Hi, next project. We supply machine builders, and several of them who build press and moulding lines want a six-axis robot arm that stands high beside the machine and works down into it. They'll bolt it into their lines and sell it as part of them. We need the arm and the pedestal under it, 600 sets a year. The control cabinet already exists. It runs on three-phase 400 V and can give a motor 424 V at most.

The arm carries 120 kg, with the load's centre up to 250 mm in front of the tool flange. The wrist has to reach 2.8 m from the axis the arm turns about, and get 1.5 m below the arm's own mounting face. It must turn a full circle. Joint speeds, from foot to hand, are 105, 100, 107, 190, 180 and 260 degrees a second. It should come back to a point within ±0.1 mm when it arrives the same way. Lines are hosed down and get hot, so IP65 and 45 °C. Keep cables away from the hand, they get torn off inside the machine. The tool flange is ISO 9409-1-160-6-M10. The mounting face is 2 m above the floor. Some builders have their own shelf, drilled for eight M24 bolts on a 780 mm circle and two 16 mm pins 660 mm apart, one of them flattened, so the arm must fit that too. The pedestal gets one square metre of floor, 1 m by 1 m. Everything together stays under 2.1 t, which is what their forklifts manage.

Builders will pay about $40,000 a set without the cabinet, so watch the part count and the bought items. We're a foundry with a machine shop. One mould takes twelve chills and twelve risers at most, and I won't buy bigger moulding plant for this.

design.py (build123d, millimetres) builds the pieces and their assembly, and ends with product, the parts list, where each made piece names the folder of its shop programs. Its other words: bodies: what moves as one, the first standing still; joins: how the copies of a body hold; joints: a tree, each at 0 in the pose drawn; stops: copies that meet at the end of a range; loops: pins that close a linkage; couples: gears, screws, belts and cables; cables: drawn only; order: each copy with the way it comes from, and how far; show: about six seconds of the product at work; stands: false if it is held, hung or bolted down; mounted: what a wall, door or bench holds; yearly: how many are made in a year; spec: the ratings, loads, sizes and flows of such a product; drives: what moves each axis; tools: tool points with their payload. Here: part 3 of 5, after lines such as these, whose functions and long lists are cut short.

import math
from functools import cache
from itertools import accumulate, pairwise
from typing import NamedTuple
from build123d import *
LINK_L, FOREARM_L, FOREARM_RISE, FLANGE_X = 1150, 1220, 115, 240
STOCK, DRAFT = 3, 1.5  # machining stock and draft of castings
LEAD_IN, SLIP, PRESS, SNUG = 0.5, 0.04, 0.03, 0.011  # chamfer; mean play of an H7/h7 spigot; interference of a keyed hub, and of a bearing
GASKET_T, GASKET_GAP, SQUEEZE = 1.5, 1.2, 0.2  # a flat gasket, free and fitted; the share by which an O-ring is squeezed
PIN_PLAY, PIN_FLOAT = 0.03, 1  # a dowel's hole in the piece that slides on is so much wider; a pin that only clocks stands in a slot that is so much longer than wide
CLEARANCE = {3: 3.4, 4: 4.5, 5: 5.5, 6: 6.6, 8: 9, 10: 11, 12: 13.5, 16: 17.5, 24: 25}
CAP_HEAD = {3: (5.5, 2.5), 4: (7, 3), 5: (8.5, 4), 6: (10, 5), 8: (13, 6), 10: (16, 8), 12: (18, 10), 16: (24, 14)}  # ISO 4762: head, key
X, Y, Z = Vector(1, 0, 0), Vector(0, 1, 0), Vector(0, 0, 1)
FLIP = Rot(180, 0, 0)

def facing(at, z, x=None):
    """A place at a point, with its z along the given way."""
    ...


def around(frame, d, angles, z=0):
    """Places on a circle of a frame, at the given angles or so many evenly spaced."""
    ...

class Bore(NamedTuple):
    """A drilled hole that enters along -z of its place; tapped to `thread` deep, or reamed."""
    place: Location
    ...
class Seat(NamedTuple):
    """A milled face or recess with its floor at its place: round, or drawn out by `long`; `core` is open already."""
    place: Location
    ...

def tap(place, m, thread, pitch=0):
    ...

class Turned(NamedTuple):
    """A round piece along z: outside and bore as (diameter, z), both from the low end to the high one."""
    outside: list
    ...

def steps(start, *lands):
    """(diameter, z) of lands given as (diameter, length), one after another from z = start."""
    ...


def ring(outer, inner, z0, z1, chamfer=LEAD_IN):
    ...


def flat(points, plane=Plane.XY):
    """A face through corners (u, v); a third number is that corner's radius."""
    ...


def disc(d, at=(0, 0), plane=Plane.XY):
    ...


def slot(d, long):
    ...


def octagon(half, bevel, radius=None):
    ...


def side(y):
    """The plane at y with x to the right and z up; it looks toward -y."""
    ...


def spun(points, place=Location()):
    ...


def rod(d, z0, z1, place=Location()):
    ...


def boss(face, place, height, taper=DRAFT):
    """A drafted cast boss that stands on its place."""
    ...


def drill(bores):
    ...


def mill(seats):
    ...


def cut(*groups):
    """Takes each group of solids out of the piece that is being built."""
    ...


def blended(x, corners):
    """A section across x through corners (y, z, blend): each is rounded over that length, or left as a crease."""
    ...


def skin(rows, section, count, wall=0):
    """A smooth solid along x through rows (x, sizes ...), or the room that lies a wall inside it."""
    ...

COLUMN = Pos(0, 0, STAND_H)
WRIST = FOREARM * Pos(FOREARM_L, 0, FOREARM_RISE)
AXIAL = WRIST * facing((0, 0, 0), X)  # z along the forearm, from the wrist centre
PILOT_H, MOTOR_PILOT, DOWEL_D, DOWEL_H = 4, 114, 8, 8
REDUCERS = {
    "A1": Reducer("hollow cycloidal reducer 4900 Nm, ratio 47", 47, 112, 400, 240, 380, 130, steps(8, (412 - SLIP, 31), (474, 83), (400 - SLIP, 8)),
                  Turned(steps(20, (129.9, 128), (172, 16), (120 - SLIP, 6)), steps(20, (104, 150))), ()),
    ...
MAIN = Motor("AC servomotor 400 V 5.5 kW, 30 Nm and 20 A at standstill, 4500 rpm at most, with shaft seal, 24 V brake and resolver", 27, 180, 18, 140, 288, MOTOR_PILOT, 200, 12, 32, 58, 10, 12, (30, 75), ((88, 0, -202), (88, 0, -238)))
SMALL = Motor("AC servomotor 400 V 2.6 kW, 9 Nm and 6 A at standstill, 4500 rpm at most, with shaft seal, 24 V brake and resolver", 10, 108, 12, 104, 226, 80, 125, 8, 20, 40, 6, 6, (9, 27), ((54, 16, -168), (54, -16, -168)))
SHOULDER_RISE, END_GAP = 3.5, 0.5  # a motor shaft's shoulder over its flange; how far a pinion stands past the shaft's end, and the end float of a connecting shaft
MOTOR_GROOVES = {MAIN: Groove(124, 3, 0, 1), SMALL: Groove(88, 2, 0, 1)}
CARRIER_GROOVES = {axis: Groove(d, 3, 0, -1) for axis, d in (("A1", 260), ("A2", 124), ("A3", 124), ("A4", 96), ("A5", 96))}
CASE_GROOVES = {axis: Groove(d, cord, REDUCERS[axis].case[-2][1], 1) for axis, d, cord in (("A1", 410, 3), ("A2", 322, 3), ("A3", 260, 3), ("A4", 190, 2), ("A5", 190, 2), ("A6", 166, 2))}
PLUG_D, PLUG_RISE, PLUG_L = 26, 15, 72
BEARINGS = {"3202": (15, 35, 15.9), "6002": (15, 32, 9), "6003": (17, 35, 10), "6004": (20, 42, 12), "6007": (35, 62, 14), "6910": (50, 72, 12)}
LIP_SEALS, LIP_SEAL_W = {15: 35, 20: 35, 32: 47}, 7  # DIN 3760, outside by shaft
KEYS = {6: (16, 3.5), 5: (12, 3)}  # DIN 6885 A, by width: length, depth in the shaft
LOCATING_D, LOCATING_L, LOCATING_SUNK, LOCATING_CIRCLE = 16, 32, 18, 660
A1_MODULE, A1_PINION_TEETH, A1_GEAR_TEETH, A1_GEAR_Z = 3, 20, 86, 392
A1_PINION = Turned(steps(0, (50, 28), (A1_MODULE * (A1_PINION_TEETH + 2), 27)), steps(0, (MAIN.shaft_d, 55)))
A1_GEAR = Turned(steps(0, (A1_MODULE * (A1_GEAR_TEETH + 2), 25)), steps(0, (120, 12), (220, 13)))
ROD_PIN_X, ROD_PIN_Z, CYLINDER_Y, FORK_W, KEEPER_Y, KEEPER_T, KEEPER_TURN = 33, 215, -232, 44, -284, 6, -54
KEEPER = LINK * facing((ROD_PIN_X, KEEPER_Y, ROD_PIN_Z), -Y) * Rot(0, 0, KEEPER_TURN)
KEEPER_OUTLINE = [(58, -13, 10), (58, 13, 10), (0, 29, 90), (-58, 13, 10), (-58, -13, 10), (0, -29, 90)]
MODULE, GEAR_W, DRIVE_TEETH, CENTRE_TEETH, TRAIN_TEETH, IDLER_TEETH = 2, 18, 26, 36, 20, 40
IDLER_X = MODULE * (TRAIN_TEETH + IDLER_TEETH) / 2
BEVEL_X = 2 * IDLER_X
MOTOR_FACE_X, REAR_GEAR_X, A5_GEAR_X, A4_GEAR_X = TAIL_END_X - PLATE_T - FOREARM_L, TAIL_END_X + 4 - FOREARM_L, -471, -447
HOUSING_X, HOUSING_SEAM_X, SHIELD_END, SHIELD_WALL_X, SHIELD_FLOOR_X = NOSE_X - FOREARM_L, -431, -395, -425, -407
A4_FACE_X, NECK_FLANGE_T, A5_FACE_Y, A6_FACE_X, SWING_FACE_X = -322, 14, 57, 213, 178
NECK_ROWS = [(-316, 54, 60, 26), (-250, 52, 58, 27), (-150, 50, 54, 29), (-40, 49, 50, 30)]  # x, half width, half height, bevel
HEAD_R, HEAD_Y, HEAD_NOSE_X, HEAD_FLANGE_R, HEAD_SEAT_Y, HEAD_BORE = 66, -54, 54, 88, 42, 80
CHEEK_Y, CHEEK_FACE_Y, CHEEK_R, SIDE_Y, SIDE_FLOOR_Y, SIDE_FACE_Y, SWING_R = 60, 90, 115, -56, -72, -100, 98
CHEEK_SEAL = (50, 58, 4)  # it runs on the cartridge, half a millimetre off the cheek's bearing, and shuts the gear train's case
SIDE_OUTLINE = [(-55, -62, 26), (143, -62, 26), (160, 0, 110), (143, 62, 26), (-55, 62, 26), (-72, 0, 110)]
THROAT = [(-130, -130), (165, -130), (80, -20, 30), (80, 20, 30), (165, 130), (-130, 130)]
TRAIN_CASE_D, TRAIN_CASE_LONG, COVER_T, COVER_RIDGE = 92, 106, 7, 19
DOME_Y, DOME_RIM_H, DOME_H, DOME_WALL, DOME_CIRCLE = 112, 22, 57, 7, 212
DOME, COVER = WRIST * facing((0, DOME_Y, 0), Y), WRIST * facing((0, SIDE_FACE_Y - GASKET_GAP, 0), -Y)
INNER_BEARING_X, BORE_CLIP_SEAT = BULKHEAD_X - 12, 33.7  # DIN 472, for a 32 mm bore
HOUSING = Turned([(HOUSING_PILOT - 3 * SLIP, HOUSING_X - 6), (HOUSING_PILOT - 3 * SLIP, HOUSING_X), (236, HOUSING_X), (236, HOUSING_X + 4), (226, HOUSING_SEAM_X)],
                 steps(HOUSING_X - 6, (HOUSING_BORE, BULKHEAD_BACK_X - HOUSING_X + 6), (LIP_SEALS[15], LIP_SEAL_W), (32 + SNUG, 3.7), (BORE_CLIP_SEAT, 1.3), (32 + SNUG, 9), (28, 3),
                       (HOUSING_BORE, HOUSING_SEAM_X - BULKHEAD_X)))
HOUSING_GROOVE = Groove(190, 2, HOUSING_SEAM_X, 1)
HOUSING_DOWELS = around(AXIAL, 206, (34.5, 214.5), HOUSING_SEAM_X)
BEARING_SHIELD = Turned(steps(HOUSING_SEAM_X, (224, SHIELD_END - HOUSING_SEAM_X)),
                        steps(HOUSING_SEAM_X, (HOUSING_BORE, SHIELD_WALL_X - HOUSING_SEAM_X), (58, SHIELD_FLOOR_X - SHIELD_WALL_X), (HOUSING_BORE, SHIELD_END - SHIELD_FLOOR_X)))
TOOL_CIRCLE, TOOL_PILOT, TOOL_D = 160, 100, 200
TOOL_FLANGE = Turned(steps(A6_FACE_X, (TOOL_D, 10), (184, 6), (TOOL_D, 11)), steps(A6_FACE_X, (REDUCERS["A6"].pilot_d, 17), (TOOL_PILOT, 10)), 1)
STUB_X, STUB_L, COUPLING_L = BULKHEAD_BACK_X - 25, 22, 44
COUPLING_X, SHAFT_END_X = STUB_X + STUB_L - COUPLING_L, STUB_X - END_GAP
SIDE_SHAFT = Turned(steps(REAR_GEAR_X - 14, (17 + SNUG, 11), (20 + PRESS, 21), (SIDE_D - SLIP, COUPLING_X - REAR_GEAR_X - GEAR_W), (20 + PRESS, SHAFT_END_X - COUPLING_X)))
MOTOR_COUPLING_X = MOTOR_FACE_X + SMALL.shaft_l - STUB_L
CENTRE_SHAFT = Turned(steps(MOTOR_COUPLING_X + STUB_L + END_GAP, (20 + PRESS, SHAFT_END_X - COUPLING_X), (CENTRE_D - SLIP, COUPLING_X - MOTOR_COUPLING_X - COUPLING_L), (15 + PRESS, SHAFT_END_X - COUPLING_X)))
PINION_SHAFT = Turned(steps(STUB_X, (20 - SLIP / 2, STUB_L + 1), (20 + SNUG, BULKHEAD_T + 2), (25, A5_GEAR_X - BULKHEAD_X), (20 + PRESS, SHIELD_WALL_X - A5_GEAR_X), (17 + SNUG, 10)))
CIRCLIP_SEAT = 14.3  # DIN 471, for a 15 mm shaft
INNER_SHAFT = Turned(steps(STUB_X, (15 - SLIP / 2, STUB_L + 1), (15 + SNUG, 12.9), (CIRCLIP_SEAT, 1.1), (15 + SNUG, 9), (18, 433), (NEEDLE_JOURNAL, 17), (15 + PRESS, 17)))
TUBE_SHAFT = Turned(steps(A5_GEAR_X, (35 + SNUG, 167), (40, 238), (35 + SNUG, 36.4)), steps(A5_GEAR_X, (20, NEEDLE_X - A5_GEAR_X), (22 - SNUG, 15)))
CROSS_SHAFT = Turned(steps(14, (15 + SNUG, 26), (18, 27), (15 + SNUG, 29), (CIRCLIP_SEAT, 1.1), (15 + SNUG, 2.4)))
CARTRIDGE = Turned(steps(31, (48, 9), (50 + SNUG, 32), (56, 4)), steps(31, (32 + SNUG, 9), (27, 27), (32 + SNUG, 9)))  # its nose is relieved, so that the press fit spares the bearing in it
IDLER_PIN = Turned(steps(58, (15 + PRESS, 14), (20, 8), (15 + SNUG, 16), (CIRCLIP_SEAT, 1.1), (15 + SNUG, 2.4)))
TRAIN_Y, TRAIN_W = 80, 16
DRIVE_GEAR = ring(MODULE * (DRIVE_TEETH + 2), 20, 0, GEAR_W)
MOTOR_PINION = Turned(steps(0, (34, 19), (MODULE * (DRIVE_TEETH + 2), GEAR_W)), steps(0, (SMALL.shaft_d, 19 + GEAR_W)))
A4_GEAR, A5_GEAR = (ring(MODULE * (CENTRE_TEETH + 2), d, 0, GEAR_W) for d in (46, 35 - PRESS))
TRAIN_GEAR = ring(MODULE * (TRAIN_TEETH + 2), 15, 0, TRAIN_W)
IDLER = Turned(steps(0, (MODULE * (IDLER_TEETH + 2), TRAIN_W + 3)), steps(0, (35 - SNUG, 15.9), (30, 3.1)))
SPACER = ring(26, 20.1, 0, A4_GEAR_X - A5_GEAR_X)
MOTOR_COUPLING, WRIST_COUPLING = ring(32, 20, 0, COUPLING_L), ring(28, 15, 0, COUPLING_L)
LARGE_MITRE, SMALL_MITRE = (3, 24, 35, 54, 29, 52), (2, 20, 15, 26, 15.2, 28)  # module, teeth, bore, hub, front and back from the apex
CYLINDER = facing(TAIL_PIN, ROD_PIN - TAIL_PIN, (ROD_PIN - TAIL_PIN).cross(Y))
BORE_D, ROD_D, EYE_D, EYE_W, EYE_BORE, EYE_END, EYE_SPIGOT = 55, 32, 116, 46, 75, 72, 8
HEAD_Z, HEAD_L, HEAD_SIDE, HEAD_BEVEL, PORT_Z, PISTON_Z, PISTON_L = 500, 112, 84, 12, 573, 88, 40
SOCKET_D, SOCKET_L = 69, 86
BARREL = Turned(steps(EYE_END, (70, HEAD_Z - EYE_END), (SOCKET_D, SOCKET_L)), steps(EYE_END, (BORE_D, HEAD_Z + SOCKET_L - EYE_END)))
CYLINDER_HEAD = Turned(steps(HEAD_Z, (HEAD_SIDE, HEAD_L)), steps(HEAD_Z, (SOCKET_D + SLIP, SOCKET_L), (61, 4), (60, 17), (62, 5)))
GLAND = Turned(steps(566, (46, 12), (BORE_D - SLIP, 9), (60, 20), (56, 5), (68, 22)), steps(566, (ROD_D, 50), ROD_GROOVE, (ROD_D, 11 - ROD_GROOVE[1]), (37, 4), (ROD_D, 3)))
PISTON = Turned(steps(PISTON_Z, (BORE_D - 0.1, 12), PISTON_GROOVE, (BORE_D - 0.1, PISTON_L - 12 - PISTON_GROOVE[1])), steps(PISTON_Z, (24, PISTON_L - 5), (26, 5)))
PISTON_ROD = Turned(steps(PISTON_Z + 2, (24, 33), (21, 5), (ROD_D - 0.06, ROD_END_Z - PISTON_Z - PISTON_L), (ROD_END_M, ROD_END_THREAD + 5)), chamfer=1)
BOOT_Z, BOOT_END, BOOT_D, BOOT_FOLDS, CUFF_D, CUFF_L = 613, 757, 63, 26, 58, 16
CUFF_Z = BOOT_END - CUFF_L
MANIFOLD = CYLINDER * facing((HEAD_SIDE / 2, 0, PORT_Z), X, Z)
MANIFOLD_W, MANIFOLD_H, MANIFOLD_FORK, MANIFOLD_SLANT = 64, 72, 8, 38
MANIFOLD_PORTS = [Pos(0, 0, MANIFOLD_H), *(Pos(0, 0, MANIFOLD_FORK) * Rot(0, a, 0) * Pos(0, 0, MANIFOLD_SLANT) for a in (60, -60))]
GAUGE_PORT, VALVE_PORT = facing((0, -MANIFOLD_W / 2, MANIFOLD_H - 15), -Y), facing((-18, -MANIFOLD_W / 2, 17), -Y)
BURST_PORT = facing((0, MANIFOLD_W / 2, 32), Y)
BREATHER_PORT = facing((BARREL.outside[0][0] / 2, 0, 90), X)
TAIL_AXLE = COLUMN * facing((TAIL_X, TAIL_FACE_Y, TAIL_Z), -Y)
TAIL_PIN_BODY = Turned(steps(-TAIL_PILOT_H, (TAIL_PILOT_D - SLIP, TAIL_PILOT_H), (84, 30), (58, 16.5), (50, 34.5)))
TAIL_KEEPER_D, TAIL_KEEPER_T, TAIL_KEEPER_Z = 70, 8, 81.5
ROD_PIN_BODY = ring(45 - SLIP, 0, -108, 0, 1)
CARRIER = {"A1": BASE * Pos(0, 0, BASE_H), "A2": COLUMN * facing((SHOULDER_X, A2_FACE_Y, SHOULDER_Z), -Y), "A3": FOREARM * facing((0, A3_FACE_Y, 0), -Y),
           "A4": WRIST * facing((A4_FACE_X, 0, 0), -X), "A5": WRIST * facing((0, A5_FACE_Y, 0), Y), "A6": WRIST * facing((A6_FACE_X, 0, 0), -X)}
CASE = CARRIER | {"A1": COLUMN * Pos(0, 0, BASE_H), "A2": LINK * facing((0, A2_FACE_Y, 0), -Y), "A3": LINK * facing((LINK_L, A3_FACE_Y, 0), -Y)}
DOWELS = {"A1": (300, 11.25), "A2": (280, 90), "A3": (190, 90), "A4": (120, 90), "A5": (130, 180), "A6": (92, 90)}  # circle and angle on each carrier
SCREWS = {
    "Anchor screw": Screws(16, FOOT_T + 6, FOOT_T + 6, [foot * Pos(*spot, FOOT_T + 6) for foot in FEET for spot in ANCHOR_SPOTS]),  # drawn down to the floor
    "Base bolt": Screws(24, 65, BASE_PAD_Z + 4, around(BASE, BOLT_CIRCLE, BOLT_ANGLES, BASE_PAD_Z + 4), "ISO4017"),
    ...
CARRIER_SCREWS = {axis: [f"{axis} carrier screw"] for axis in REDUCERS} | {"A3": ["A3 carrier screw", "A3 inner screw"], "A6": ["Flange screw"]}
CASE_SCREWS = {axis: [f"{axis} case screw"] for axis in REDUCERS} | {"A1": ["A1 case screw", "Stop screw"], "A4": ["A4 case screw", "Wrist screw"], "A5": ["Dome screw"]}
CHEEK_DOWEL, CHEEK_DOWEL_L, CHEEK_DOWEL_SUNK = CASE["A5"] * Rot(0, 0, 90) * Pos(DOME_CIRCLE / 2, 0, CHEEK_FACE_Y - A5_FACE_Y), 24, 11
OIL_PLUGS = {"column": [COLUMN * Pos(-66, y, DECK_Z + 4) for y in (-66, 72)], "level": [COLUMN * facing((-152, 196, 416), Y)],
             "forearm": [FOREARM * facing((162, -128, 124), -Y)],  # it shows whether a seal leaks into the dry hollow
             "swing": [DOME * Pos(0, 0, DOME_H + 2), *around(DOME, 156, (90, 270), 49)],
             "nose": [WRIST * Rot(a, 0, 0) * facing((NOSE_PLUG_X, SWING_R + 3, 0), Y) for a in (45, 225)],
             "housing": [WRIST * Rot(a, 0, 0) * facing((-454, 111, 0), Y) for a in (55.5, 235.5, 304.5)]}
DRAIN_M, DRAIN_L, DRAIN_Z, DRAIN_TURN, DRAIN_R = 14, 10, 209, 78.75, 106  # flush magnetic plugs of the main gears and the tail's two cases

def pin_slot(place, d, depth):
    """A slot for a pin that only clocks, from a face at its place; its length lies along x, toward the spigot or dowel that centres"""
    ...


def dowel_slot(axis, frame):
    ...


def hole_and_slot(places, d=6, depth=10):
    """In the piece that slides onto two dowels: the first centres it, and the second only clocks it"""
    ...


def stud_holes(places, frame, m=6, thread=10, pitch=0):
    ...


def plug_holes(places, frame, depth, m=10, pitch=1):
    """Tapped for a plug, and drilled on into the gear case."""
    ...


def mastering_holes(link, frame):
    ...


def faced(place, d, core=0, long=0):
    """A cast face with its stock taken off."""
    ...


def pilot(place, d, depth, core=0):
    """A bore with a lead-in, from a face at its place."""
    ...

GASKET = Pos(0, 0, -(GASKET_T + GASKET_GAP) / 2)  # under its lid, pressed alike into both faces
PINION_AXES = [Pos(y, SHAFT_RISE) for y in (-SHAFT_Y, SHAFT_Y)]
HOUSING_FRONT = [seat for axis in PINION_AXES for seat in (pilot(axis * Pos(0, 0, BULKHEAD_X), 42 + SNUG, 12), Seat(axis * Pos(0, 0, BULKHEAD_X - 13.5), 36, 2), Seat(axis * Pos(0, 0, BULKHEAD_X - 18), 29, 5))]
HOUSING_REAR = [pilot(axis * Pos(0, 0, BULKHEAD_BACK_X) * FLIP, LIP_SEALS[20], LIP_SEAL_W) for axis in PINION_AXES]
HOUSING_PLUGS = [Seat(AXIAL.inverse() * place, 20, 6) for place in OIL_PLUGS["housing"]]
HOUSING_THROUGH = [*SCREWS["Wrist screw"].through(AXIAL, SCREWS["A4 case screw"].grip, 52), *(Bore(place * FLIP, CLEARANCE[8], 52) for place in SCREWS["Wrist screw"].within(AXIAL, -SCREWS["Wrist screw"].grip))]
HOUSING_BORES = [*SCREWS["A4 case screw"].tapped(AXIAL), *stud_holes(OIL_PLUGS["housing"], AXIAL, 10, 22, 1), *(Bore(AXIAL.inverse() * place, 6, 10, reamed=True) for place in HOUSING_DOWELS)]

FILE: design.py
SHIELD_SEATS = [seat for axis in PINION_AXES for seat in (pilot(axis * Pos(0, 0, SHIELD_WALL_X) * FLIP, 35 + SNUG, 10.2), Seat(axis * Pos(0, 0, SHIELD_FLOOR_X + 0.5) * FLIP, 29, 9))]
SHIELD_THROUGH = [bore for name in CASE_SCREWS["A4"] for bore in SCREWS[name].through(AXIAL, 30, SHIELD_END - HOUSING_SEAM_X + 1)]
SHIELD_DOWEL_HOLE, SHIELD_SLOT = hole_and_slot([AXIAL.inverse() * place * FLIP for place in HOUSING_DOWELS])
SHIELD_MASTERING = mastering_holes("shield", AXIAL)


def make_wrist_housing():
    with BuildPart() as housing:
        revolve(HOUSING.section(), Axis.Z)
        cut([HOUSING_GROOVE.room()], mill(HOUSING_FRONT + HOUSING_REAR + HOUSING_PLUGS), drill(HOUSING_THROUGH + HOUSING_BORES))
    return housing.part


def make_bearing_shield():
    with BuildPart() as shield:
        revolve(BEARING_SHIELD.section(), Axis.Z)
        cut(mill([*SHIELD_SEATS, SHIELD_SLOT]), drill([*SHIELD_THROUGH, SHIELD_DOWEL_HOLE, *SHIELD_MASTERING]))
    return shield.part


NECK_ROOT, NECK_NOSE = facing((A4_FACE_X, 0, 0), -X), facing((HEAD_NOSE_X, 0, 0), X)
NECK_DRIVE, NECK_SIDE = facing((0, A5_FACE_Y, 0), Y), facing((0, HEAD_Y, 0), -Y)
TUBE_BEARINGS = (A4_FACE_X + PILOT_H, -LARGE_MITRE[5] - BEARINGS["6007"][2])
NECK_REAR = [faced(NECK_ROOT, 194, 50), pilot(NECK_ROOT, REDUCERS["A4"].pilot_d, PILOT_H, 50), pilot(NECK_ROOT * Pos(0, 0, -PILOT_H), 62 - SNUG, 14, 50)]
NECK_FRONT = [Seat(NECK_NOSE, 102, 40, 70), pilot(NECK_NOSE, HEAD_BORE, 13, 70), pilot(facing((-LARGE_MITRE[5], 0, 0), X), 62 - SNUG, 14, 50)]
NECK_FAR = [faced(NECK_DRIVE, 2 * HEAD_FLANGE_R + 4, 70), pilot(NECK_DRIVE, HEAD_BORE, 24, 70)]
NECK_NEAR = [faced(NECK_SIDE, 2 * HEAD_R + 2, 40), pilot(NECK_SIDE, 50 - SNUG, 22, 40), *SCREWS["A5 carrier screw"].sunk(WRIST, 14.5, 30)]
NECK_BORES = [*SCREWS["A4 carrier screw"].through(WRIST), *SCREWS["A5 carrier screw"].through(WRIST)]
NECK_SLOTS, NECK_MASTERING = dowel_slot("A4", WRIST) + dowel_slot("A5", WRIST), mastering_holes("neck", WRIST)


def neck_section(half, high, bevel):
    top = [(half - 3, high - bevel, 7), (half - bevel, high, 14), (bevel - half, high, 14), (3 - half, high - bevel, 7)]
    return [(half, 0, 0), *top, (-half, 0, 0), *((-y, -z, b) for y, z, b in top)]


@cache
def neck_outer():
    with BuildPart() as neck:
        add(skin(NECK_ROWS, neck_section, 8))
        add(spun([(0, STOCK), (94, STOCK), (94, -8), (89, -NECK_FLANGE_T), (71, -NECK_FLANGE_T), (52, -NECK_FLANGE_T - 12), (0, -NECK_FLANGE_T - 12)], NECK_ROOT))
        add(spun([(0, HEAD_Y - STOCK), (HEAD_R - 8, HEAD_Y - STOCK), (HEAD_R, HEAD_Y + 8), (HEAD_R, 18, 14), (HEAD_FLANGE_R, HEAD_SEAT_Y - 2), (HEAD_FLANGE_R, A5_FACE_Y + STOCK), (0, A5_FACE_Y + STOCK)],
                 facing((0, 0, 0), Y)))
        add(rod(96, -40, STOCK, NECK_NOSE))
        add([boss(flat([(-19, 3), (0, -34), (19, 3)]), facing((-280, 46 * way, 0), Y * way, X * -way), 11, 14) for way in (1, -1)])  # pointers on the flanks
    return neck.part


@cache
def neck_room():
    """The way of the two shafts and the room of their mitre gears"""
    rear, front = TUBE_BEARINGS
    with BuildPart() as room:
        add(spun([(0, A4_FACE_X - 30), (27, A4_FACE_X - 30), (27, rear + 26), (39, rear + 44), (36, front - 20), (27, front - 8), (27, front + 14), (40, front + 14),
                  (40, HEAD_NOSE_X - 13), (37, HEAD_NOSE_X - 12), (37, HEAD_NOSE_X + 30), (0, HEAD_NOSE_X + 30)], facing((0, 0, 0), X)))
        add([rod(74, 0, A5_FACE_Y + 30, facing((0, 0, 0), Y)), rod(44, 0, 30 - HEAD_Y, facing((0, 0, 0), -Y))])
    return room.part


def make_wrist_neck():
    with BuildPart() as neck:
        add(neck_outer())
        cut([neck_room()], mill(NECK_REAR + NECK_FRONT + NECK_FAR + NECK_NEAR + NECK_SLOTS), drill(NECK_BORES + NECK_MASTERING))
    return neck.part


SWING_NOSE, SWING_CHEEK, SWING_FLOOR = facing((SWING_FACE_X, 0, 0), X), facing((0, CHEEK_FACE_Y, 0), Y), facing((0, SIDE_FLOOR_Y, 0), -Y)
SWING_FRONT = [faced(SWING_NOSE, 2 * SWING_R + 4, 150), pilot(SWING_NOSE, 160, 28, 50)]
SWING_FAR = [Seat(SWING_CHEEK, 2 * CHEEK_R + 4, 9, 174), pilot(SWING_CHEEK, 184, CHEEK_FACE_Y - CHEEK_Y + 1, 174)]
SWING_NEAR = [faced(facing((44, SIDE_FACE_Y, 0), -Y), 160, long=130), faced(SWING_FLOOR * Pos(TRAIN_CASE_LONG / 2, 0, 0), TRAIN_CASE_D, long=TRAIN_CASE_LONG),
              pilot(SWING_FLOOR, 72 + SLIP, 12, 48), pilot(SWING_FLOOR * Pos(0, 0, -12), CHEEK_SEAL[1], CHEEK_SEAL[2] + 1, 48), pilot(SWING_FLOOR * Pos(BEVEL_X, 0, 0), 50 - SNUG, 56, 40)]
SWING_BORES = [*SCREWS["Dome screw"].tapped(WRIST), *SCREWS["A6 case screw"].tapped(WRIST), *SCREWS["Cover screw"].tapped(WRIST), *plug_holes(OIL_PLUGS["nose"], WRIST, 59),
               *mastering_holes("swing", WRIST),
               *(Bore(SWING_FLOOR * Pos(BEVEL_X + 12, z, 0), 7, 54) for z in (-31, 31)),  # the gear train shares the A6 gear's grease
               Bore(SWING_FLOOR * Pos(IDLER_X, 0, 0), 15, 18, reamed=True)]
CHEEK_SLOT = pin_slot(WRIST.inverse() * CHEEK_DOWEL, DOWEL_D + PIN_PLAY, CHEEK_DOWEL_L - CHEEK_DOWEL_SUNK + 1)
SWING_TOOLING = [Bore(bore.place, 5, 39) for bore in SWING_BORES[4:12]]  # the rear holes run through and hold the casting on the machine


@cache
def swing_outer():
    with BuildPart() as swing:
        add(spun([(0, 60), (SWING_R - 6, 60), (SWING_R + 1, 130, 200), (SWING_R, SWING_FACE_X + STOCK), (0, SWING_FACE_X + STOCK)], facing((0, 0, 0), X)))
        with BuildSketch(side(CHEEK_FACE_Y + STOCK)):
            Circle(CHEEK_R)
        extrude(amount=CHEEK_FACE_Y + STOCK - CHEEK_Y + 8)
        add(Solid.make_loft([blended(x, [(CHEEK_Y - 8, -z, 0), (y, -z + 12, 14), (y, z - 12, 14), (CHEEK_Y - 8, z, 0)]) for x, y, z in ((30, 87, 108), (100, 86, 92), (165, 78, 58))]))
        extrude(flat(SIDE_OUTLINE, side(SIDE_Y + 10)), SIDE_Y + 10 - SIDE_FACE_Y + STOCK)
        add([boss(disc(40), WRIST.inverse() * place * Pos(0, 0, -9), 9, 47) for place in OIL_PLUGS["nose"]])
        extrude(flat(THROAT, side(CHEEK_Y)), CHEEK_Y - SIDE_Y, mode=Mode.SUBTRACT)
        cut([spun([(0, 14), (HEAD_R + 4, 14), (HEAD_FLANGE_R + 4, HEAD_SEAT_Y - 5), (HEAD_FLANGE_R + 4, CHEEK_Y), (0, CHEEK_Y)], facing((0, 0, 0), Y))])
    return swing.part


@cache
def swing_room():
    """The case of the gear train and the room of the last mitre pair"""
    with BuildPart() as room:
        add([rod(178, -40, 30, SWING_CHEEK), rod(66, -9, 10, SWING_FLOOR), rod(CHEEK_SEAL[1] - 2 * STOCK, -20, 0, SWING_FLOOR), rod(44, -72, 10, SWING_FLOOR * Pos(BEVEL_X, 0, 0))])
        add(SWING_FLOOR * Pos(TRAIN_CASE_LONG / 2, 0, STOCK) * Solid.extrude(slot(TRAIN_CASE_D + 0.5, TRAIN_CASE_LONG), (0, 0, 55)))
        add(spun([(0, 30), (77, 30), (77, -25), (46, -25), (46, -42), (28, -60), (28, -86, 8), (0, -86)], SWING_NOSE))
    return room.part


def make_swing_housing():
    with BuildPart() as swing:
        add(swing_outer())
        cut([swing_room()], mill([*SWING_FRONT, *SWING_FAR, *SWING_NEAR, CHEEK_SLOT]), drill(SWING_BORES), drill(SWING_TOOLING))
    return swing.part


DOME_UNDER = [faced(FLIP, 2 * CHEEK_R + 6, 166), pilot(FLIP, 176, 26, 166)]
DOME_TOP = SCREWS["Dome screw"].sunk(DOME, 11, 28)
DOME_OIL = stud_holes(OIL_PLUGS["swing"], DOME, 10, 20, 1)
DOME_BORES = [*SCREWS["Dome screw"].through(DOME, depth=11), *DOME_OIL, *(tap(plug.place * Pos(0, y, 0), 6, 6) for plug in DOME_OIL[1:] for y in (-20, 20))]


@cache
def dome_casting():
    with BuildPart() as dome:
        with BuildSketch(Plane.XZ):
            with BuildLine():
                Polyline((0, DOME_H), (0, -STOCK), (CHEEK_R + 0.5, -STOCK), (CHEEK_R, DOME_RIM_H))
                Spline((CHEEK_R, DOME_RIM_H), (102, 35), (62, 51), (0, DOME_H), tangents=((-0.3, 1), (-1, 0)))
            make_face()
        revolve(axis=Axis.Z)
        add([boss(slot(30, 36 * bool(k)), DOME.inverse() * place * Rot(0, 0, 90) * Pos(0, 0, -16), 16, 8) for k, place in enumerate(OIL_PLUGS["swing"])])
        with BuildSketch(Plane.XZ):
            with BuildLine():
                TangentArc((0, DOME_H - DOME_WALL), (84, 30), tangent=(1, 0))
                Polyline((84, 30), (85, -STOCK), (0, -STOCK), (0, DOME_H - DOME_WALL))
            make_face()
        revolve(axis=Axis.Z, mode=Mode.SUBTRACT)
    return dome.part


def make_gear_dome():
    with BuildPart() as dome:
        add(dome_casting())
        cut(mill(DOME_UNDER + DOME_TOP), drill(DOME_BORES))
    return dome.part


COVER_UNDER = [faced(Pos(44, 0, 0) * FLIP, 160, long=130)]
COVER_TOP = SCREWS["Cover screw"].sunk(COVER, 10, 10)
COVER_BORES = SCREWS["Cover screw"].through(COVER)
COVER_GASKET_BORES = SCREWS["Cover screw"].through(COVER * GASKET)


@cache
def cover_casting():
    with BuildPart() as cover:
        extrude(flat(SIDE_OUTLINE, Plane.XY.offset(-STOCK)), COVER_RIDGE + STOCK + 1, taper=3)
        extrude(flat([(-70, -10), (70, -10), (70, COVER_T - 1), (0, COVER_RIDGE), (-70, COVER_T - 1)], Plane.YZ), 200, both=True, mode=Mode.INTERSECT)
        add(boss(slot(TRAIN_CASE_D - 6, TRAIN_CASE_LONG), Pos(TRAIN_CASE_LONG / 2, 0, -STOCK), STOCK + 5, 20), mode=Mode.SUBTRACT)
    return cover.part


def make_side_cover():
    with BuildPart() as cover:
        add(cover_casting())
        cut(mill(COVER_UNDER + COVER_TOP), drill(COVER_BORES))
    return cover.part


def cover_gasket_outline():
    return Face(flat(SIDE_OUTLINE).outer_wire(), [(Pos(TRAIN_CASE_LONG / 2, 0) * slot(TRAIN_CASE_D, TRAIN_CASE_LONG)).outer_wire()])


def make_cover_gasket():
    with BuildPart() as gasket:
        extrude(cover_gasket_outline(), GASKET_T, dir=Z)
        cut(drill(COVER_GASKET_BORES))
    return gasket.part


FLANGE_SEATS, FLANGE_SLOT = SCREWS["Flange screw"].sunk(AXIAL, 14, 13), dowel_slot("A6", AXIAL)
FLANGE_BORES = [*SCREWS["Flange screw"].through(AXIAL), *(tap(place, 10, 16) for place in around(Location(), TOOL_CIRCLE, range(0, 360, 60), FLANGE_X)),
                *(Bore(place, 10, 12, reamed=True) for place in around(Location(), TOOL_CIRCLE, [90], FLANGE_X))]
FLANGE_MASTERING = mastering_holes("flange", AXIAL)


def make_tool_flange():
    with BuildPart() as flange:
        revolve(TOOL_FLANGE.section(), Axis.Z)
        cut(mill(FLANGE_SEATS + FLANGE_SLOT), drill(FLANGE_BORES + FLANGE_MASTERING))
    return flange.part


# ================================================================ gears and shafts
BACKLASH = 0.06  # of the module, on each gear


def half_tooth(module, teeth, radius):
    """Half the angle that an involute tooth takes at a radius."""
    base = module * teeth / 2 * math.cos(math.radians(20))
    involute = lambda a: math.tan(a) - a
    return (math.pi / 2 - BACKLASH) / teeth + involute(math.radians(20)) - involute(math.acos(min(base / radius, 1)))


def toothed(module, teeth):
    """The outline of a spur gear, with a tooth on +x."""
    pitch, edges = module * teeth / 2, []
    root, tip = pitch - 1.25 * module, pitch + module + 0.05
    radii = [root + 0.35 * module + k * (tip - root - 0.35 * module) / 4 for k in range(5)]
    flank = [(r, half_tooth(module, teeth, r)) for r in radii]
    foot = (root, min(flank[0][1] + min(0.3, 0.1 + 8 / teeth) * module / root, 0.92 * math.pi / teeth))
    for k in range(teeth):
        at = lambda r, a: Vector(r, 0).rotate(Axis.Z, math.degrees(a) + 360 * k / teeth)
        edges += [Edge.make_spline([at(r, -a) for r, a in (foot, *flank)]), Edge.make_line(at(tip, -flank[-1][1]), at(*flank[-1])),
                  Edge.make_spline([at(r, a) for r, a in (*flank[::-1], foot)]), Edge.make_line(at(*foot), at(root, 2 * math.pi / teeth - foot[1]))]
    return Face(Wire(edges))


def keyway_depth(d, width):
    """From the axis to the floor of a hub's keyway (DIN 6885)."""
    return round(d) / 2 + {5: 2.3, 6: 2.8, 10: 3.3}[width]


def keyway(d, width, z0, z1):
    return Solid.make_box(keyway_depth(d, width), width, z1 - z0, Plane((0, -width / 2, z0)))


def keyseat(d, width, z):
    length, depth = KEYS[width]
    return Seat(facing((d / 2 - depth, 0, z), X, Z), width, depth + 1, long=length - width)


def spur_gear(blank, module, teeth, key=0, bores=()):
    width = blank.outside[-1][1]
    with BuildPart() as gear:
        revolve(blank.section(), Axis.Z)
        extrude(toothed(module, teeth), width, dir=Z, mode=Mode.INTERSECT)
        if key or bores:
            cut([*drill(bores), *([keyway(blank.bore[0][0], key, 0, width)] if key else [])])
    return gear.part


def shaft(profile, seats=(), bores=()):
    with BuildPart() as piece:
        revolve(profile.section(), Axis.Z)
        if seats or bores:
            cut([*mill(seats), *drill(bores)])
    return piece.part


def coupling(profile, key):
    with BuildPart() as sleeve:
        revolve(profile.section(), Axis.Z)
        cut([keyway(profile.bore[0][0], key, 0, profile.outside[-1][1])])
    return sleeve.part


A1_GEAR_BORES = SCREWS["A1 gear screw"].through(COLUMN * Pos(0, 0, A1_GEAR_Z))
SIDE_KEYS = [keyseat(20, 6, x) for x in (REAR_GEAR_X + GEAR_W / 2, COUPLING_X + 11)]
SIDE_DRAW_HOLE = tap(Pos(0, 0, SIDE_SHAFT.outside[0][1]) * FLIP, 8, 16)  # the rear gear and bearing are drawn on by it, so that no bearing takes that force
PINION_KEYS = [keyseat(20, 6, x) for x in (STUB_X + 11, A5_GEAR_X + GEAR_W / 2 + 1, A4_GEAR_X + GEAR_W / 2)]
CENTRE_KEYS = [keyseat(20, 6, MOTOR_COUPLING_X + 33), keyseat(15, 5, COUPLING_X + 11)]
INNER_KEYS = [keyseat(15, 5, STUB_X + 11), keyseat(15, 5, -21.5)]
TUBE_KEYS = [keyseat(35, 5, A5_GEAR_X + GEAR_W / 2), keyseat(35, 5, -43)]
CROSS_KEYS = [keyseat(15, 5, 21.5), keyseat(15, 5, TRAIN_Y + TRAIN_W / 2)]


def make_a1_pinion():
    return spur_gear(A1_PINION, A1_MODULE, A1_PINION_TEETH, MAIN.key_w)


def make_a1_gear():
    return spur_gear(A1_GEAR, A1_MODULE, A1_GEAR_TEETH, bores=A1_GEAR_BORES)


def make_motor_pinion():
    return spur_gear(MOTOR_PINION, MODULE, DRIVE_TEETH, SMALL.key_w)


def make_drive_gear():
    return spur_gear(DRIVE_GEAR, MODULE, DRIVE_TEETH, 6)


def make_a4_gear():
    return spur_gear(A4_GEAR, MODULE, CENTRE_TEETH, 5)


def make_a5_gear():
    return spur_gear(A5_GEAR, MODULE, CENTRE_TEETH, 5)


def make_train_gear():
    return spur_gear(TRAIN_GEAR, MODULE, TRAIN_TEETH, 5)


def make_idler_gear():
    return spur_gear(IDLER, MODULE, IDLER_TEETH)


def make_side_shaft():
    return shaft(SIDE_SHAFT, SIDE_KEYS, [SIDE_DRAW_HOLE])

def make_pinion_shaft():
    return shaft(PINION_SHAFT, PINION_KEYS)


def make_centre_shaft():
    return shaft(CENTRE_SHAFT, CENTRE_KEYS)


def make_inner_shaft():
    return shaft(INNER_SHAFT, INNER_KEYS)


def make_tube_shaft():
    return shaft(TUBE_SHAFT, TUBE_KEYS)


def make_cross_shaft():
    return shaft(CROSS_SHAFT, CROSS_KEYS)


def make_bearing_cartridge():
    return shaft(CARTRIDGE)


def make_idler_pin():
    return shaft(IDLER_PIN)


def make_gear_spacer():
    return shaft(SPACER)


def make_motor_coupling():
    return coupling(MOTOR_COUPLING, 6)


def make_wrist_coupling():
    return coupling(WRIST_COUPLING, 5)


# ================================================================ counterbalance
EYE_SIDE = [Seat(facing((0, EYE_W / 2, 0), Y), 104, 10, 60), pilot(facing((0, EYE_W / 2, 0), Y), EYE_BORE - PRESS, EYE_W / 2 + 14, 60)]
EYE_NECK = Turned([(BARREL.outside[0][0], EYE_END - 10), (BARREL.outside[0][0], EYE_END), (BORE_D - 0.1, EYE_END), (BORE_D - 0.1, EYE_END + EYE_SPIGOT)])
GLAND_BORES = [Bore(place, 6, 7) for place in around(Location(), 52, 2, GLAND.outside[-1][1])]  # for a pin spanner
BARREL_BORES = [tap(BREATHER_PORT, 8, 10, 1), Bore(facing((SOCKET_D / 2, 0, PORT_Z), X), 9, 10)]
HEAD_BORES = [*SCREWS["Manifold screw"].tapped(CYLINDER, 9), Bore(facing((HEAD_SIDE / 2, 0, PORT_Z), X), 10, 18)]  # the screw holes stay blind: oil stands in the barrel's socket
MANIFOLD_BORES = [*SCREWS["Manifold screw"].through(MANIFOLD), Bore(MANIFOLD_PORTS[0], 10, MANIFOLD_H + 1), *(Bore(port, 8, MANIFOLD_SLANT - 3) for port in MANIFOLD_PORTS[1:]),
                  *(tap(port, 18, 13, 1.5) for port in MANIFOLD_PORTS), Bore(GAUGE_PORT, 5, MANIFOLD_W / 2), tap(GAUGE_PORT, 12, 12, 1.5), Bore(VALVE_PORT, 4, MANIFOLD_W / 2), tap(VALVE_PORT, 8, 10, 1),
                  Bore(BURST_PORT, 6, MANIFOLD_W / 2), tap(BURST_PORT, 12, 12, 1.5)]
MANIFOLD_O_RING = Seat(Pos(0, 0, 1.5) * FLIP, 18, 2)
TAIL_PIN_BORES = [*SCREWS["Tail screw"].tapped(TAIL_AXLE), *SCREWS["Tail keeper screw"].tapped(TAIL_AXLE * Pos(0, 0, 0.5), 21)]
TAIL_KEEPER = TAIL_AXLE * Pos(0, 0, TAIL_KEEPER_Z)
TAIL_KEEPER_BORES = SCREWS["Tail keeper screw"].through(TAIL_KEEPER)
ROD_PIN_BORES = SCREWS["Pin screw"].tapped(KEEPER)
KEEPER_BORES = [*SCREWS["Pin screw"].through(KEEPER), *SCREWS["Keeper screw"].through(KEEPER)]


@cache
def eye_casting():
    w = EYE_W / 2
    with BuildPart() as eye:
        add(spun([(34, -w), (EYE_D / 2 - 1, -w, 9), (EYE_D / 2, 0), (EYE_D / 2 - 1, w, 7), (49, w), (48, w + STOCK), (34, w + STOCK), (33, 0)], facing((0, 0, 0), Y)))
        add(spun([(0, 42), (20, 42), (38, 56, 10), (38, EYE_END + 2), (31, EYE_END + STOCK), (30, EYE_END + EYE_SPIGOT + 1.5), (0, EYE_END + EYE_SPIGOT + STOCK + 0.5)]))
    return eye.part


def make_cylinder_eye():
    with BuildPart() as eye:
        add(eye_casting())
        cut(mill(EYE_SIDE), [spun([(0, EYE_END + EYE_SPIGOT), *[p for p in EYE_NECK.corners()[::-1] if 0 < p[0] < BORE_D / 2 and p[1] >= EYE_END], (45, EYE_END), (45, 100), (0, 100)])])
    return eye.part


def make_cylinder_barrel():
    return shaft(BARREL, bores=BARREL_BORES)


def make_cylinder_head():
    with BuildPart() as head:
        extrude(flat(octagon(HEAD_SIDE / 2, HEAD_BEVEL), Plane.XY.offset(HEAD_Z)), HEAD_L)
        revolve(CYLINDER_HEAD._replace(outside=steps(HEAD_Z, (2 * HEAD_SIDE, HEAD_L))).section(), Axis.Z, mode=Mode.INTERSECT)
        cut(drill(HEAD_BORES))
    return head.part


def make_gland():
    return shaft(GLAND, bores=GLAND_BORES)


def make_piston():
    return shaft(PISTON)


def make_piston_rod():
    return shaft(PISTON_ROD)


def manifold_outline():
    slant = Vector(math.sin(math.radians(60)), math.cos(math.radians(60)))
    foot, knee = (Vector(0, MANIFOLD_FORK) + slant * MANIFOLD_SLANT + Vector(slant.Y, -slant.X) * way for way in (22, -22))
    right = [(foot.X, 0), (foot.X, foot.Y), (knee.X, knee.Y, 9), (knee.X, MANIFOLD_H)]
    return right + [(-u, *rest) for u, *rest in right[::-1]]


def make_manifold():
    with BuildPart() as block:
        extrude(flat(manifold_outline(), Plane.XZ), MANIFOLD_W / 2, both=True)
        cut(mill([MANIFOLD_O_RING]), drill(MANIFOLD_BORES))
    return block.part


def make_tail_pin():
    return shaft(TAIL_PIN_BODY, bores=TAIL_PIN_BORES)


def make_rod_pin():
    return shaft(ROD_PIN_BODY, bores=ROD_PIN_BORES)


def make_tail_keeper():
    with BuildPart() as keeper:
        extrude(disc(TAIL_KEEPER_D), TAIL_KEEPER_T)
        cut(drill(TAIL_KEEPER_BORES))
    return keeper.part


def make_pin_keeper():
    with BuildPart() as keeper:
        extrude(flat(KEEPER_OUTLINE), KEEPER_T)
        cut(drill(KEEPER_BORES))
    return keeper.part


# ================================================================ bought parts, to their catalogue sizes
@cache
def make_screw(name):
    screws = SCREWS[name]
    m, length = screws.m, screws.length
    with BuildPart() as screw:
        add(spun([(0, -length), (m / 2 - 0.6, -length), (m / 2, 0.6 - length), (m / 2, 0), (0, 0)]))
        if screws.standard == "ISO4017":
            extrude(hexagon(1.5 * m), 0.625 * m)
        else:
            head, key = CAP_HEAD[m]
            add(spun([(0, 0), (head / 2, 0), (head / 2, 0.9 * m), (0.44 * head, m), (0, m)]))
            extrude(Pos(0, 0, 0.45 * m) * hexagon(key), m, mode=Mode.SUBTRACT)
    return screw.part


def make_drain_plug():
    with BuildPart() as plug:
        revolve(ring(DRAIN_M, 0, -DRAIN_L, 0).section(), Axis.Z)
        extrude(Pos(0, 0, -5) * hexagon(7), 6, mode=Mode.SUBTRACT)
    return plug.part


def hexagon(across_flats):
    return flat([tuple(Vector(across_flats / math.sqrt(3), 0).rotate(Axis.Z, 60 * k))[:2] for k in range(6)])


def make_ring(outer, inner, z0, z1, chamfer=0):
    return shaft(ring(outer, inner, z0, z1, chamfer))


def make_o_ring(d, cord):
    with BuildPart() as seal:
        Torus(d / 2, cord / 2)
    return seal.part


def make_circlip():
    """DIN 471, 15 x 1."""
    with BuildPart() as clip:
        with BuildSketch():
            with Locations((-0.4, 0)):
                Circle(9)
            with Locations((9, -3), (9, 3)):
                Circle(2)
                Circle(0.85, mode=Mode.SUBTRACT)
            Circle(CIRCLIP_SEAT / 2, mode=Mode.SUBTRACT)
            Rectangle(12, 2.2, align=(Align.MIN, Align.CENTER), mode=Mode.SUBTRACT)
        extrude(amount=1)
    return clip.part


def make_bore_circlip():
    """DIN 472, 32 x 1.2."""
    with BuildPart() as clip:
        with BuildSketch():
            Circle(BORE_CLIP_SEAT / 2)
            with Locations((0.5, 0)):
                Circle(14.1, mode=Mode.SUBTRACT)
            with Locations((13, -5), (13, 5)):
                Circle(2.6)
                Circle(1.25, mode=Mode.SUBTRACT)
            Rectangle(20, 4, align=(Align.MIN, Align.CENTER), mode=Mode.SUBTRACT)
        extrude(amount=1.2)
    return clip.part


def make_lip_seal(d):
    """Its back is at z = 0 and its open side looks toward +z."""
    outer, lip = LIP_SEALS[d] / 2, d / 2 - 0.2
    with BuildPart() as seal:
        add(spun([(d / 2 + 1, 0), (outer, 0), (outer, LIP_SEAL_W), (outer - 2, LIP_SEAL_W), (outer - 2, 2), (lip + 2.5, 2), (lip + 2.5, 6), (lip + 1, 6), (lip, 5), (lip, 4)]))
    return seal.part


def make_cheek_seal():
    """Its back is at z = 0 and its open side looks toward +z."""
    lip, outer, width = CHEEK_SEAL[0] / 2 - 0.2, CHEEK_SEAL[1] / 2, CHEEK_SEAL[2]
    with BuildPart() as seal:
        add(spun([(lip + 0.7, 0), (outer, 0), (outer, width), (outer - 1, width), (outer - 1, 1.2), (lip + 1.5, 1.2), (lip + 1.2, 3.2), (lip, 3), (lip, 2.4)]))
    return seal.part


def make_sword_pin():
    """Its head is relieved toward the round pin, so that it only clocks the base."""
    with BuildPart() as pin:
        revolve(ring(LOCATING_D + SNUG, 0, 0, LOCATING_L, 1).section(), Axis.Z)
        cut([Rot(0, 0, a) * Solid.make_box(4, LOCATING_D, LOCATING_L, Plane((5.5, -LOCATING_D / 2, LOCATING_SUNK))) for a in (30, 150, 210, 330)])
    return pin.part


def make_bearing_ring(bore, outside, width, inner):
    """The inner ring with its row of balls, or the outer ring with its groove."""
    pitch, ball = (bore + outside) / 4, min((outside - bore) / 7, 0.36 * width)
    with BuildPart() as race:
        revolve((ring(2 * pitch - ball, bore, 0, width) if inner else ring(outside, 2 * pitch + ball, 0, width)).section(), Axis.Z)
        with Locations((0, 0, width / 2)):
            Torus(pitch, ball + 0.03 * (not inner), mode=Mode.ADD if inner else Mode.SUBTRACT)
    return race.part


def shaft_key(d, width, z0, z1):
    return Solid.make_box(keyway_depth(d, width) - 0.3 - d / 2 + 2, width - 0.02, z1 - z0, Plane((d / 2 - 2, 0.01 - width / 2, z0)))


def make_key(width):
    with BuildPart() as key:
        extrude(slot(width, KEYS[width][0] - width), width)
    return key.part


def reducer_taps(axis):
    return [bore for name in CARRIER_SCREWS[axis] for bore in SCREWS[name].tapped(CARRIER[axis])]


def make_reducer_case(axis):
    unit = REDUCERS[axis]
    pins, (start, a, b, lid, end) = unit.race_d - (unit.race_d - unit.journal_d) / 3, map(unit.level, (0, 4, 8.6, 13.4, 14))
    flange = max(zip(unit.case[::2], unit.case[1::2]))
    with BuildPart() as case:
        revolve(Turned(unit.case, steps(start, (unit.race_d, a - start), (pins, b - a), (unit.race_d, lid - b), (unit.bore_d + 0.1, end - lid))).section(), Axis.Z)
        cut([rod(CLEARANCE[SCREWS[name].m], flange[0][1], flange[1][1], Pos(place.position.X, place.position.Y)) for name in CASE_SCREWS[axis] for place in SCREWS[name].within(CASE[axis])])
        cut([CASE_GROOVES[axis].room()], [rod(10, lid - 1, end + 1, place) for place in around(Location(), unit.race_d - 14, 6)])  # oil windows
        if axis == "A5":
            cut(drill([Bore(CASE[axis].inverse() * CHEEK_DOWEL * FLIP, DOWEL_D, CHEEK_DOWEL_SUNK + 1, reamed=True)]))
        if axis == "A1":
            cut([place * Solid.extrude(flat([(0, -17, 6), (40, -20), (40, 20), (0, 17, 6)]), (0, 0, 45)) for place in around(Location(), 420, 18, 37)])
    return case.part


def make_reducer_carrier(axis):
    unit = REDUCERS[axis]
    lip, z = (2 * unit.journal_d + unit.race_d) / 3 - 4, unit.level
    face = [(unit.pilot_d - SLIP, -PILOT_H), (unit.pilot_d - SLIP, 0), (unit.carrier_d, 0), (unit.carrier_d, z(0) - 0.5), (lip, z(0) - 0.5), (lip, z(1.6))]
    with BuildPart() as carrier:
        revolve(Turned([*face, (unit.journal_d, z(1.6)), (unit.journal_d, z(4))], [(unit.bore_d, -PILOT_H), (unit.bore_d, z(4))]).section(), Axis.Z)
        revolve(Turned([(unit.journal_d, z(8.6)), (unit.journal_d, z(11)), (lip, z(11)), (lip, z(11.5))], [(unit.bore_d, z(8.6)), (unit.bore_d, z(11.5))]).section(), Axis.Z)
        add([rod(1.8 * unit.crank_d, z(4), z(8.6), place) for place in around(Location(), unit.crank_circle, (60, 180, 300))])
        add([rod(DOWEL_D - 0.02, -DOWEL_H, 0, place) for place in around(Location(), DOWELS[axis][0], DOWELS[axis][1:])])
        cut([rod(unit.crank_d, z(2), z(12), place) for place in around(Location(), unit.crank_circle, 3)], drill(reducer_taps(axis)))
        if axis in CARRIER_GROOVES:
            cut([CARRIER_GROOVES[axis].room()])
        if axis == "A1":
            cut([rod(10, -PILOT_H, z(4), place) for place in around(Location(), 2 * DRAIN_R, [DRAIN_TURN])])  # oil hole
    return carrier.part


def make_reducer_disc(axis):
    unit = REDUCERS[axis]
    with BuildPart() as cycloid:
        add(rod(unit.race_d - (unit.race_d - unit.journal_d) / 3 - 3, 0, unit.level(6.2) - unit.level(4.2), Pos(1, 0)))
        cut([rod(unit.bore_d + 10, 0, 50), *(rod(d * unit.crank_d, 0, 50, place) for d, angles in ((1.4, 3), (2.1, (60, 180, 300))) for place in around(Location(), unit.crank_circle, angles))])
    return cycloid.part


def make_reducer_crank(axis):
    unit = REDUCERS[axis]
    gear, z = min(unit.crank_circle - unit.bore_d - 1, unit.race_d - unit.crank_circle - 2), unit.level
    with BuildPart() as crank:
        add([rod(unit.crank_d, z(2), z(13.2)), rod(1.4 * unit.crank_d, z(4.1), z(8.5)), rod(gear, z(11.7), z(13.2))])
    return crank.part


def make_reducer_input(axis):
    unit = REDUCERS[axis]
    with BuildPart() as gear:
        revolve(unit.shaft.section(), Axis.Z)
        revolve(ring(unit.bore_d + 8, unit.bore_d - 2, unit.level(4) + 0.05, unit.level(8.6) - 0.05).section(), Axis.Z)
        if unit.socket:
            cut([keyway(*unit.key)])
        elif unit.key:
            add(shaft_key(*unit.key))
        else:
            cut(drill(SCREWS["A1 gear screw"].tapped(CASE[axis])))
    return gear.part


def make_reducer_bearing(axis, inner):
    unit = REDUCERS[axis]
    return make_bearing_ring(unit.journal_d, unit.race_d, min(unit.level(4) - unit.level(1.6), unit.level(11) - unit.level(8.6)), inner)


def make_reducer_seal(axis):
    unit = REDUCERS[axis]
    return make_ring(unit.race_d, (2 * unit.journal_d + unit.race_d) / 3 - 4, unit.level(0.2), unit.level(1.3))


def motor_bearing(motor):
    return (40, 80, 18) if motor is MAIN else (25, 52, 15)


def motor_bearing_levels(motor):
    return -4 - motor_bearing(motor)[2], -0.63 * motor.length - motor_bearing(motor)[2]


def make_motor_frame(motor):
    half, (bore, race, width), (front, rear), end = motor.body / 2, motor_bearing(motor), motor_bearing_levels(motor), 20 - motor.length
    corner, head = motor.screw_circle / math.sqrt(8), CAP_HEAD[motor.m][0] / 2 + 2
    with BuildPart() as frame:
        extrude(flat(octagon(motor.flange / 2, 0.105 * motor.flange if motor is MAIN else 4, 3), Plane.XY.offset(-motor.flange_t)), motor.flange_t)
        add(spun([(0, 3), (motor.pilot_d / 2 - 0.6, 3), (motor.pilot_d / 2 - SLIP / 2, 2.4), (motor.pilot_d / 2 - SLIP / 2, 0), (0, 0)]))
        with BuildSketch(Plane.XY.offset(end)):
            RectangleRounded(motor.body, motor.body, 6)
            with GridLocations(2 * (corner - head + 15), 2 * (corner - head + 15), 2, 2):
                RectangleRounded(30, 30, 7, mode=Mode.SUBTRACT)
        extrude(amount=-end - motor.flange_t)
        add(spun([(0, -motor.length), (0.55 * half, -motor.length), (0.82 * half, end - 5), (0.84 * half, end), (0, end)]))
        cut([rod(0.07 * motor.body, end, end + 6, place) for place in around(Location(), 0.98 * motor.body, (45, 135, 225, 315))])
        add(Solid.make_box(motor.plugs[0][0] - half + 4, 0.6 * motor.body, 0.27 * motor.length, Plane((half - 4, -0.3 * motor.body, end + 8))))
        cut([spun([(0, 4), (bore / 2 + 0.1, 4), (bore / 2 + 0.1, -4), (race / 2, -4), (race / 2, front), (0.84 * half, front), (0.84 * half, rear + width),
                   (race / 2, rear + width), (race / 2, rear), (0.7 * half, rear), (0.7 * half, end + 3), (0, end + 3)]),
             *(rod(CLEARANCE[motor.m], -motor.flange_t, 0, place) for place in around(Location(), motor.screw_circle, (45, 135, 225, 315))), MOTOR_GROOVES[motor].room()])
    return frame.part


def shaft_end_hole(motor):
    """DIN 332 D."""
    return tap(Pos(0, 0, motor.shaft_l), motor.end_m, 2 * motor.end_m + 4)


def make_motor_rotor(motor):
    (bore, _, width), (front, rear) = motor_bearing(motor), motor_bearing_levels(motor)
    lands = (16, 0.89 * motor.length + rear), (bore, width), (bore + 6, 14), (motor.body / 2, front - rear - width - 28), (bore + 6, 14), (bore, width + 4 + SHOULDER_RISE), (motor.shaft_d - SLIP / 2, motor.shaft_l - SHOULDER_RISE)
    with BuildPart() as rotor:
        revolve(Turned(steps(-0.89 * motor.length, *lands)).section(), Axis.Z)
        add(shaft_key(motor.shaft_d, motor.key_w, 0.6 * motor.shaft_l, motor.shaft_l - 2))
        cut(drill([shaft_end_hole(motor)]))
    return rotor.part


def make_motor_winding(motor):
    front, rear = motor_bearing_levels(motor)
    return make_ring(0.84 * motor.body, motor.body / 2 + 1.5, rear + motor_bearing(motor)[2] + 4, front - 4, 5)


def make_motor_brake(motor):
    return make_ring(0.7 * motor.body, 16.2, -0.82 * motor.length, -0.71 * motor.length, 1)


def make_motor_resolver(motor):
    return shaft(Turned(steps(-0.89 * motor.length, (52, 0.05 * motor.length), (0.7 * motor.body, 3)), [(16.5, -0.89 * motor.length), (16.5, 3 - 0.84 * motor.length)]))


def make_motor_plug():
    with BuildPart() as plug:
        add(rod(22, 0, PLUG_RISE))
        add(facing((0, 0, PLUG_RISE), X) * revolved(Turned(steps(-13, (24, 33), (PLUG_D + 1, 18), (PLUG_D - 2, 22), (21, PLUG_L - 60)), chamfer=1)))
    return plug.part


def revolved(profile):
    return spun(profile.corners())


def make_mitre_gear(module, teeth, bore, hub, front, back):
    """A straight mitre gear with its apex at the origin and a tooth on +x."""
    pitch, virtual, lean = module * teeth / 2, teeth * math.sqrt(2), math.sqrt(0.5)
    cone = lambda h, k: (k * (pitch + h * lean), k * (pitch - h * lean))
    flank = [(h * module, (r := module * (virtual / 2 + max(h, -0.9))) * half_tooth(module, virtual, r) - 0.04 * module) for h in (-1.6, -0.9, -0.3, 0.3, 0.95)]
    ends = [Wire.make_polygon([(cone(h, k)[0], k * w, cone(h, k)[1]) for h, w in (*flank, *((h, -w) for h, w in flank[::-1]))]) for k in (0.73, 1)]
    toe, heel, rim = cone(-1.25 * module, 0.7), cone(-1.25 * module, 1.02), cone(-2.4 * module, 1.02)
    with BuildPart() as gear:
        add(spun([(bore / 2, max(front, toe[1])), *([(toe[0] + toe[1] - front, front)] if front > toe[1] + 0.5 else []), toe, heel, rim, (hub / 2, rim[1]), (hub / 2, back), (bore / 2, back)]))
        add([Rot(0, 0, 360 * k / teeth) * Solid.make_loft(ends, ruled=True) for k in range(teeth)])
        cut([keyway(bore, 5, 0, back)])
    return gear.part


def make_fitting(m, thread, *lands, bore=0, spanner=0):
    """A screw-in fitting: its thread below z = 0, then a hexagon and round lands."""
    with BuildPart() as fitting:
        revolve(Turned(steps(-thread, (m, thread), *lands)).section(), Axis.Z)
        if spanner:
            extrude(hexagon(spanner), min(lands[0][1], 8))
        if bore:
            cut([rod(bore, -thread, sum(length for _, length in lands))])
    return fitting.part


def make_breather():
    """It breathes through its filter by two windows under the cap"""
    with BuildPart() as breather:
        add(make_fitting(8, 7, (14, 18), (12, 12), bore=4, spanner=14))
        cut([rod(5, -8, 8, facing((0, 0, 13), X))])
    return breather.part


def make_oil_plug():
    with BuildPart() as plug:
        add(make_fitting(10, 8, (16, 3)))
        extrude(Pos(0, 0, -2) * hexagon(5), 6, mode=Mode.SUBTRACT)
    return plug.part


def make_accumulator():
    with BuildPart() as bottle:
        add(make_fitting(18, 12, (24, 22), spanner=27))
        add(spun([(0, 16), (18, 16), (62.5, 42, 48), (62.5, 104), (63.3, 105.5), (62.5, 107), (62.5, 150, 48), (17, 174), (17, 180), (14, 180), (15, 196, 3), (0, 196)]))
        cut([spun([(0, -12), (4, -12), (4, 24), (54, 50, 40), (54, 143, 40), (0, 168)])])
    return bottle.part


def make_gauge():
    with BuildPart() as gauge:
        add(make_fitting(12, 10, (14, 14), (62, 20), (66, 8), spanner=17))
        cut([rod(60, 39, 42), rod(4, -10, 12)])
    return gauge.part


def make_gauge_dial():
    with BuildPart() as dial:
        add(rod(60, 39, 40))
        cut([place * Solid.make_box(5, 0.8, 0.3, Plane((-5, -0.4, -0.3))) for place in around(Location(), 56, range(-45, 226, 27), 40)])
    return dial.part


def make_gauge_needle():
    with BuildPart() as needle:
        extrude(flat([(-9, -2), (23, -0.4), (23, 0.4), (-9, 2)], Plane.XY.offset(40)), 1)
        add(rod(6, 40, 41.5))
    return needle.part


def make_bellows():
    """One moulding with its cuff."""
    start, end = BOOT_Z + 26, CUFF_Z - 2
    folds = [(20 if k % 2 else BOOT_D / 2, start + (end - start) * k / (2 * BOOT_FOLDS)) for k in range(2 * BOOT_FOLDS + 1)]
    with BuildPart() as bellows:
        add(spun([(36, BOOT_Z), (36, start - 2), *folds, (CUFF_D / 2, CUFF_Z), (CUFF_D / 2 - 3, CUFF_Z), *((r - 3.5, z) for r, z in folds[::-1]), (BOOT_D / 2 - 3.5, start - 4), (34, start - 4), (34, BOOT_Z)]))
    return bellows.part
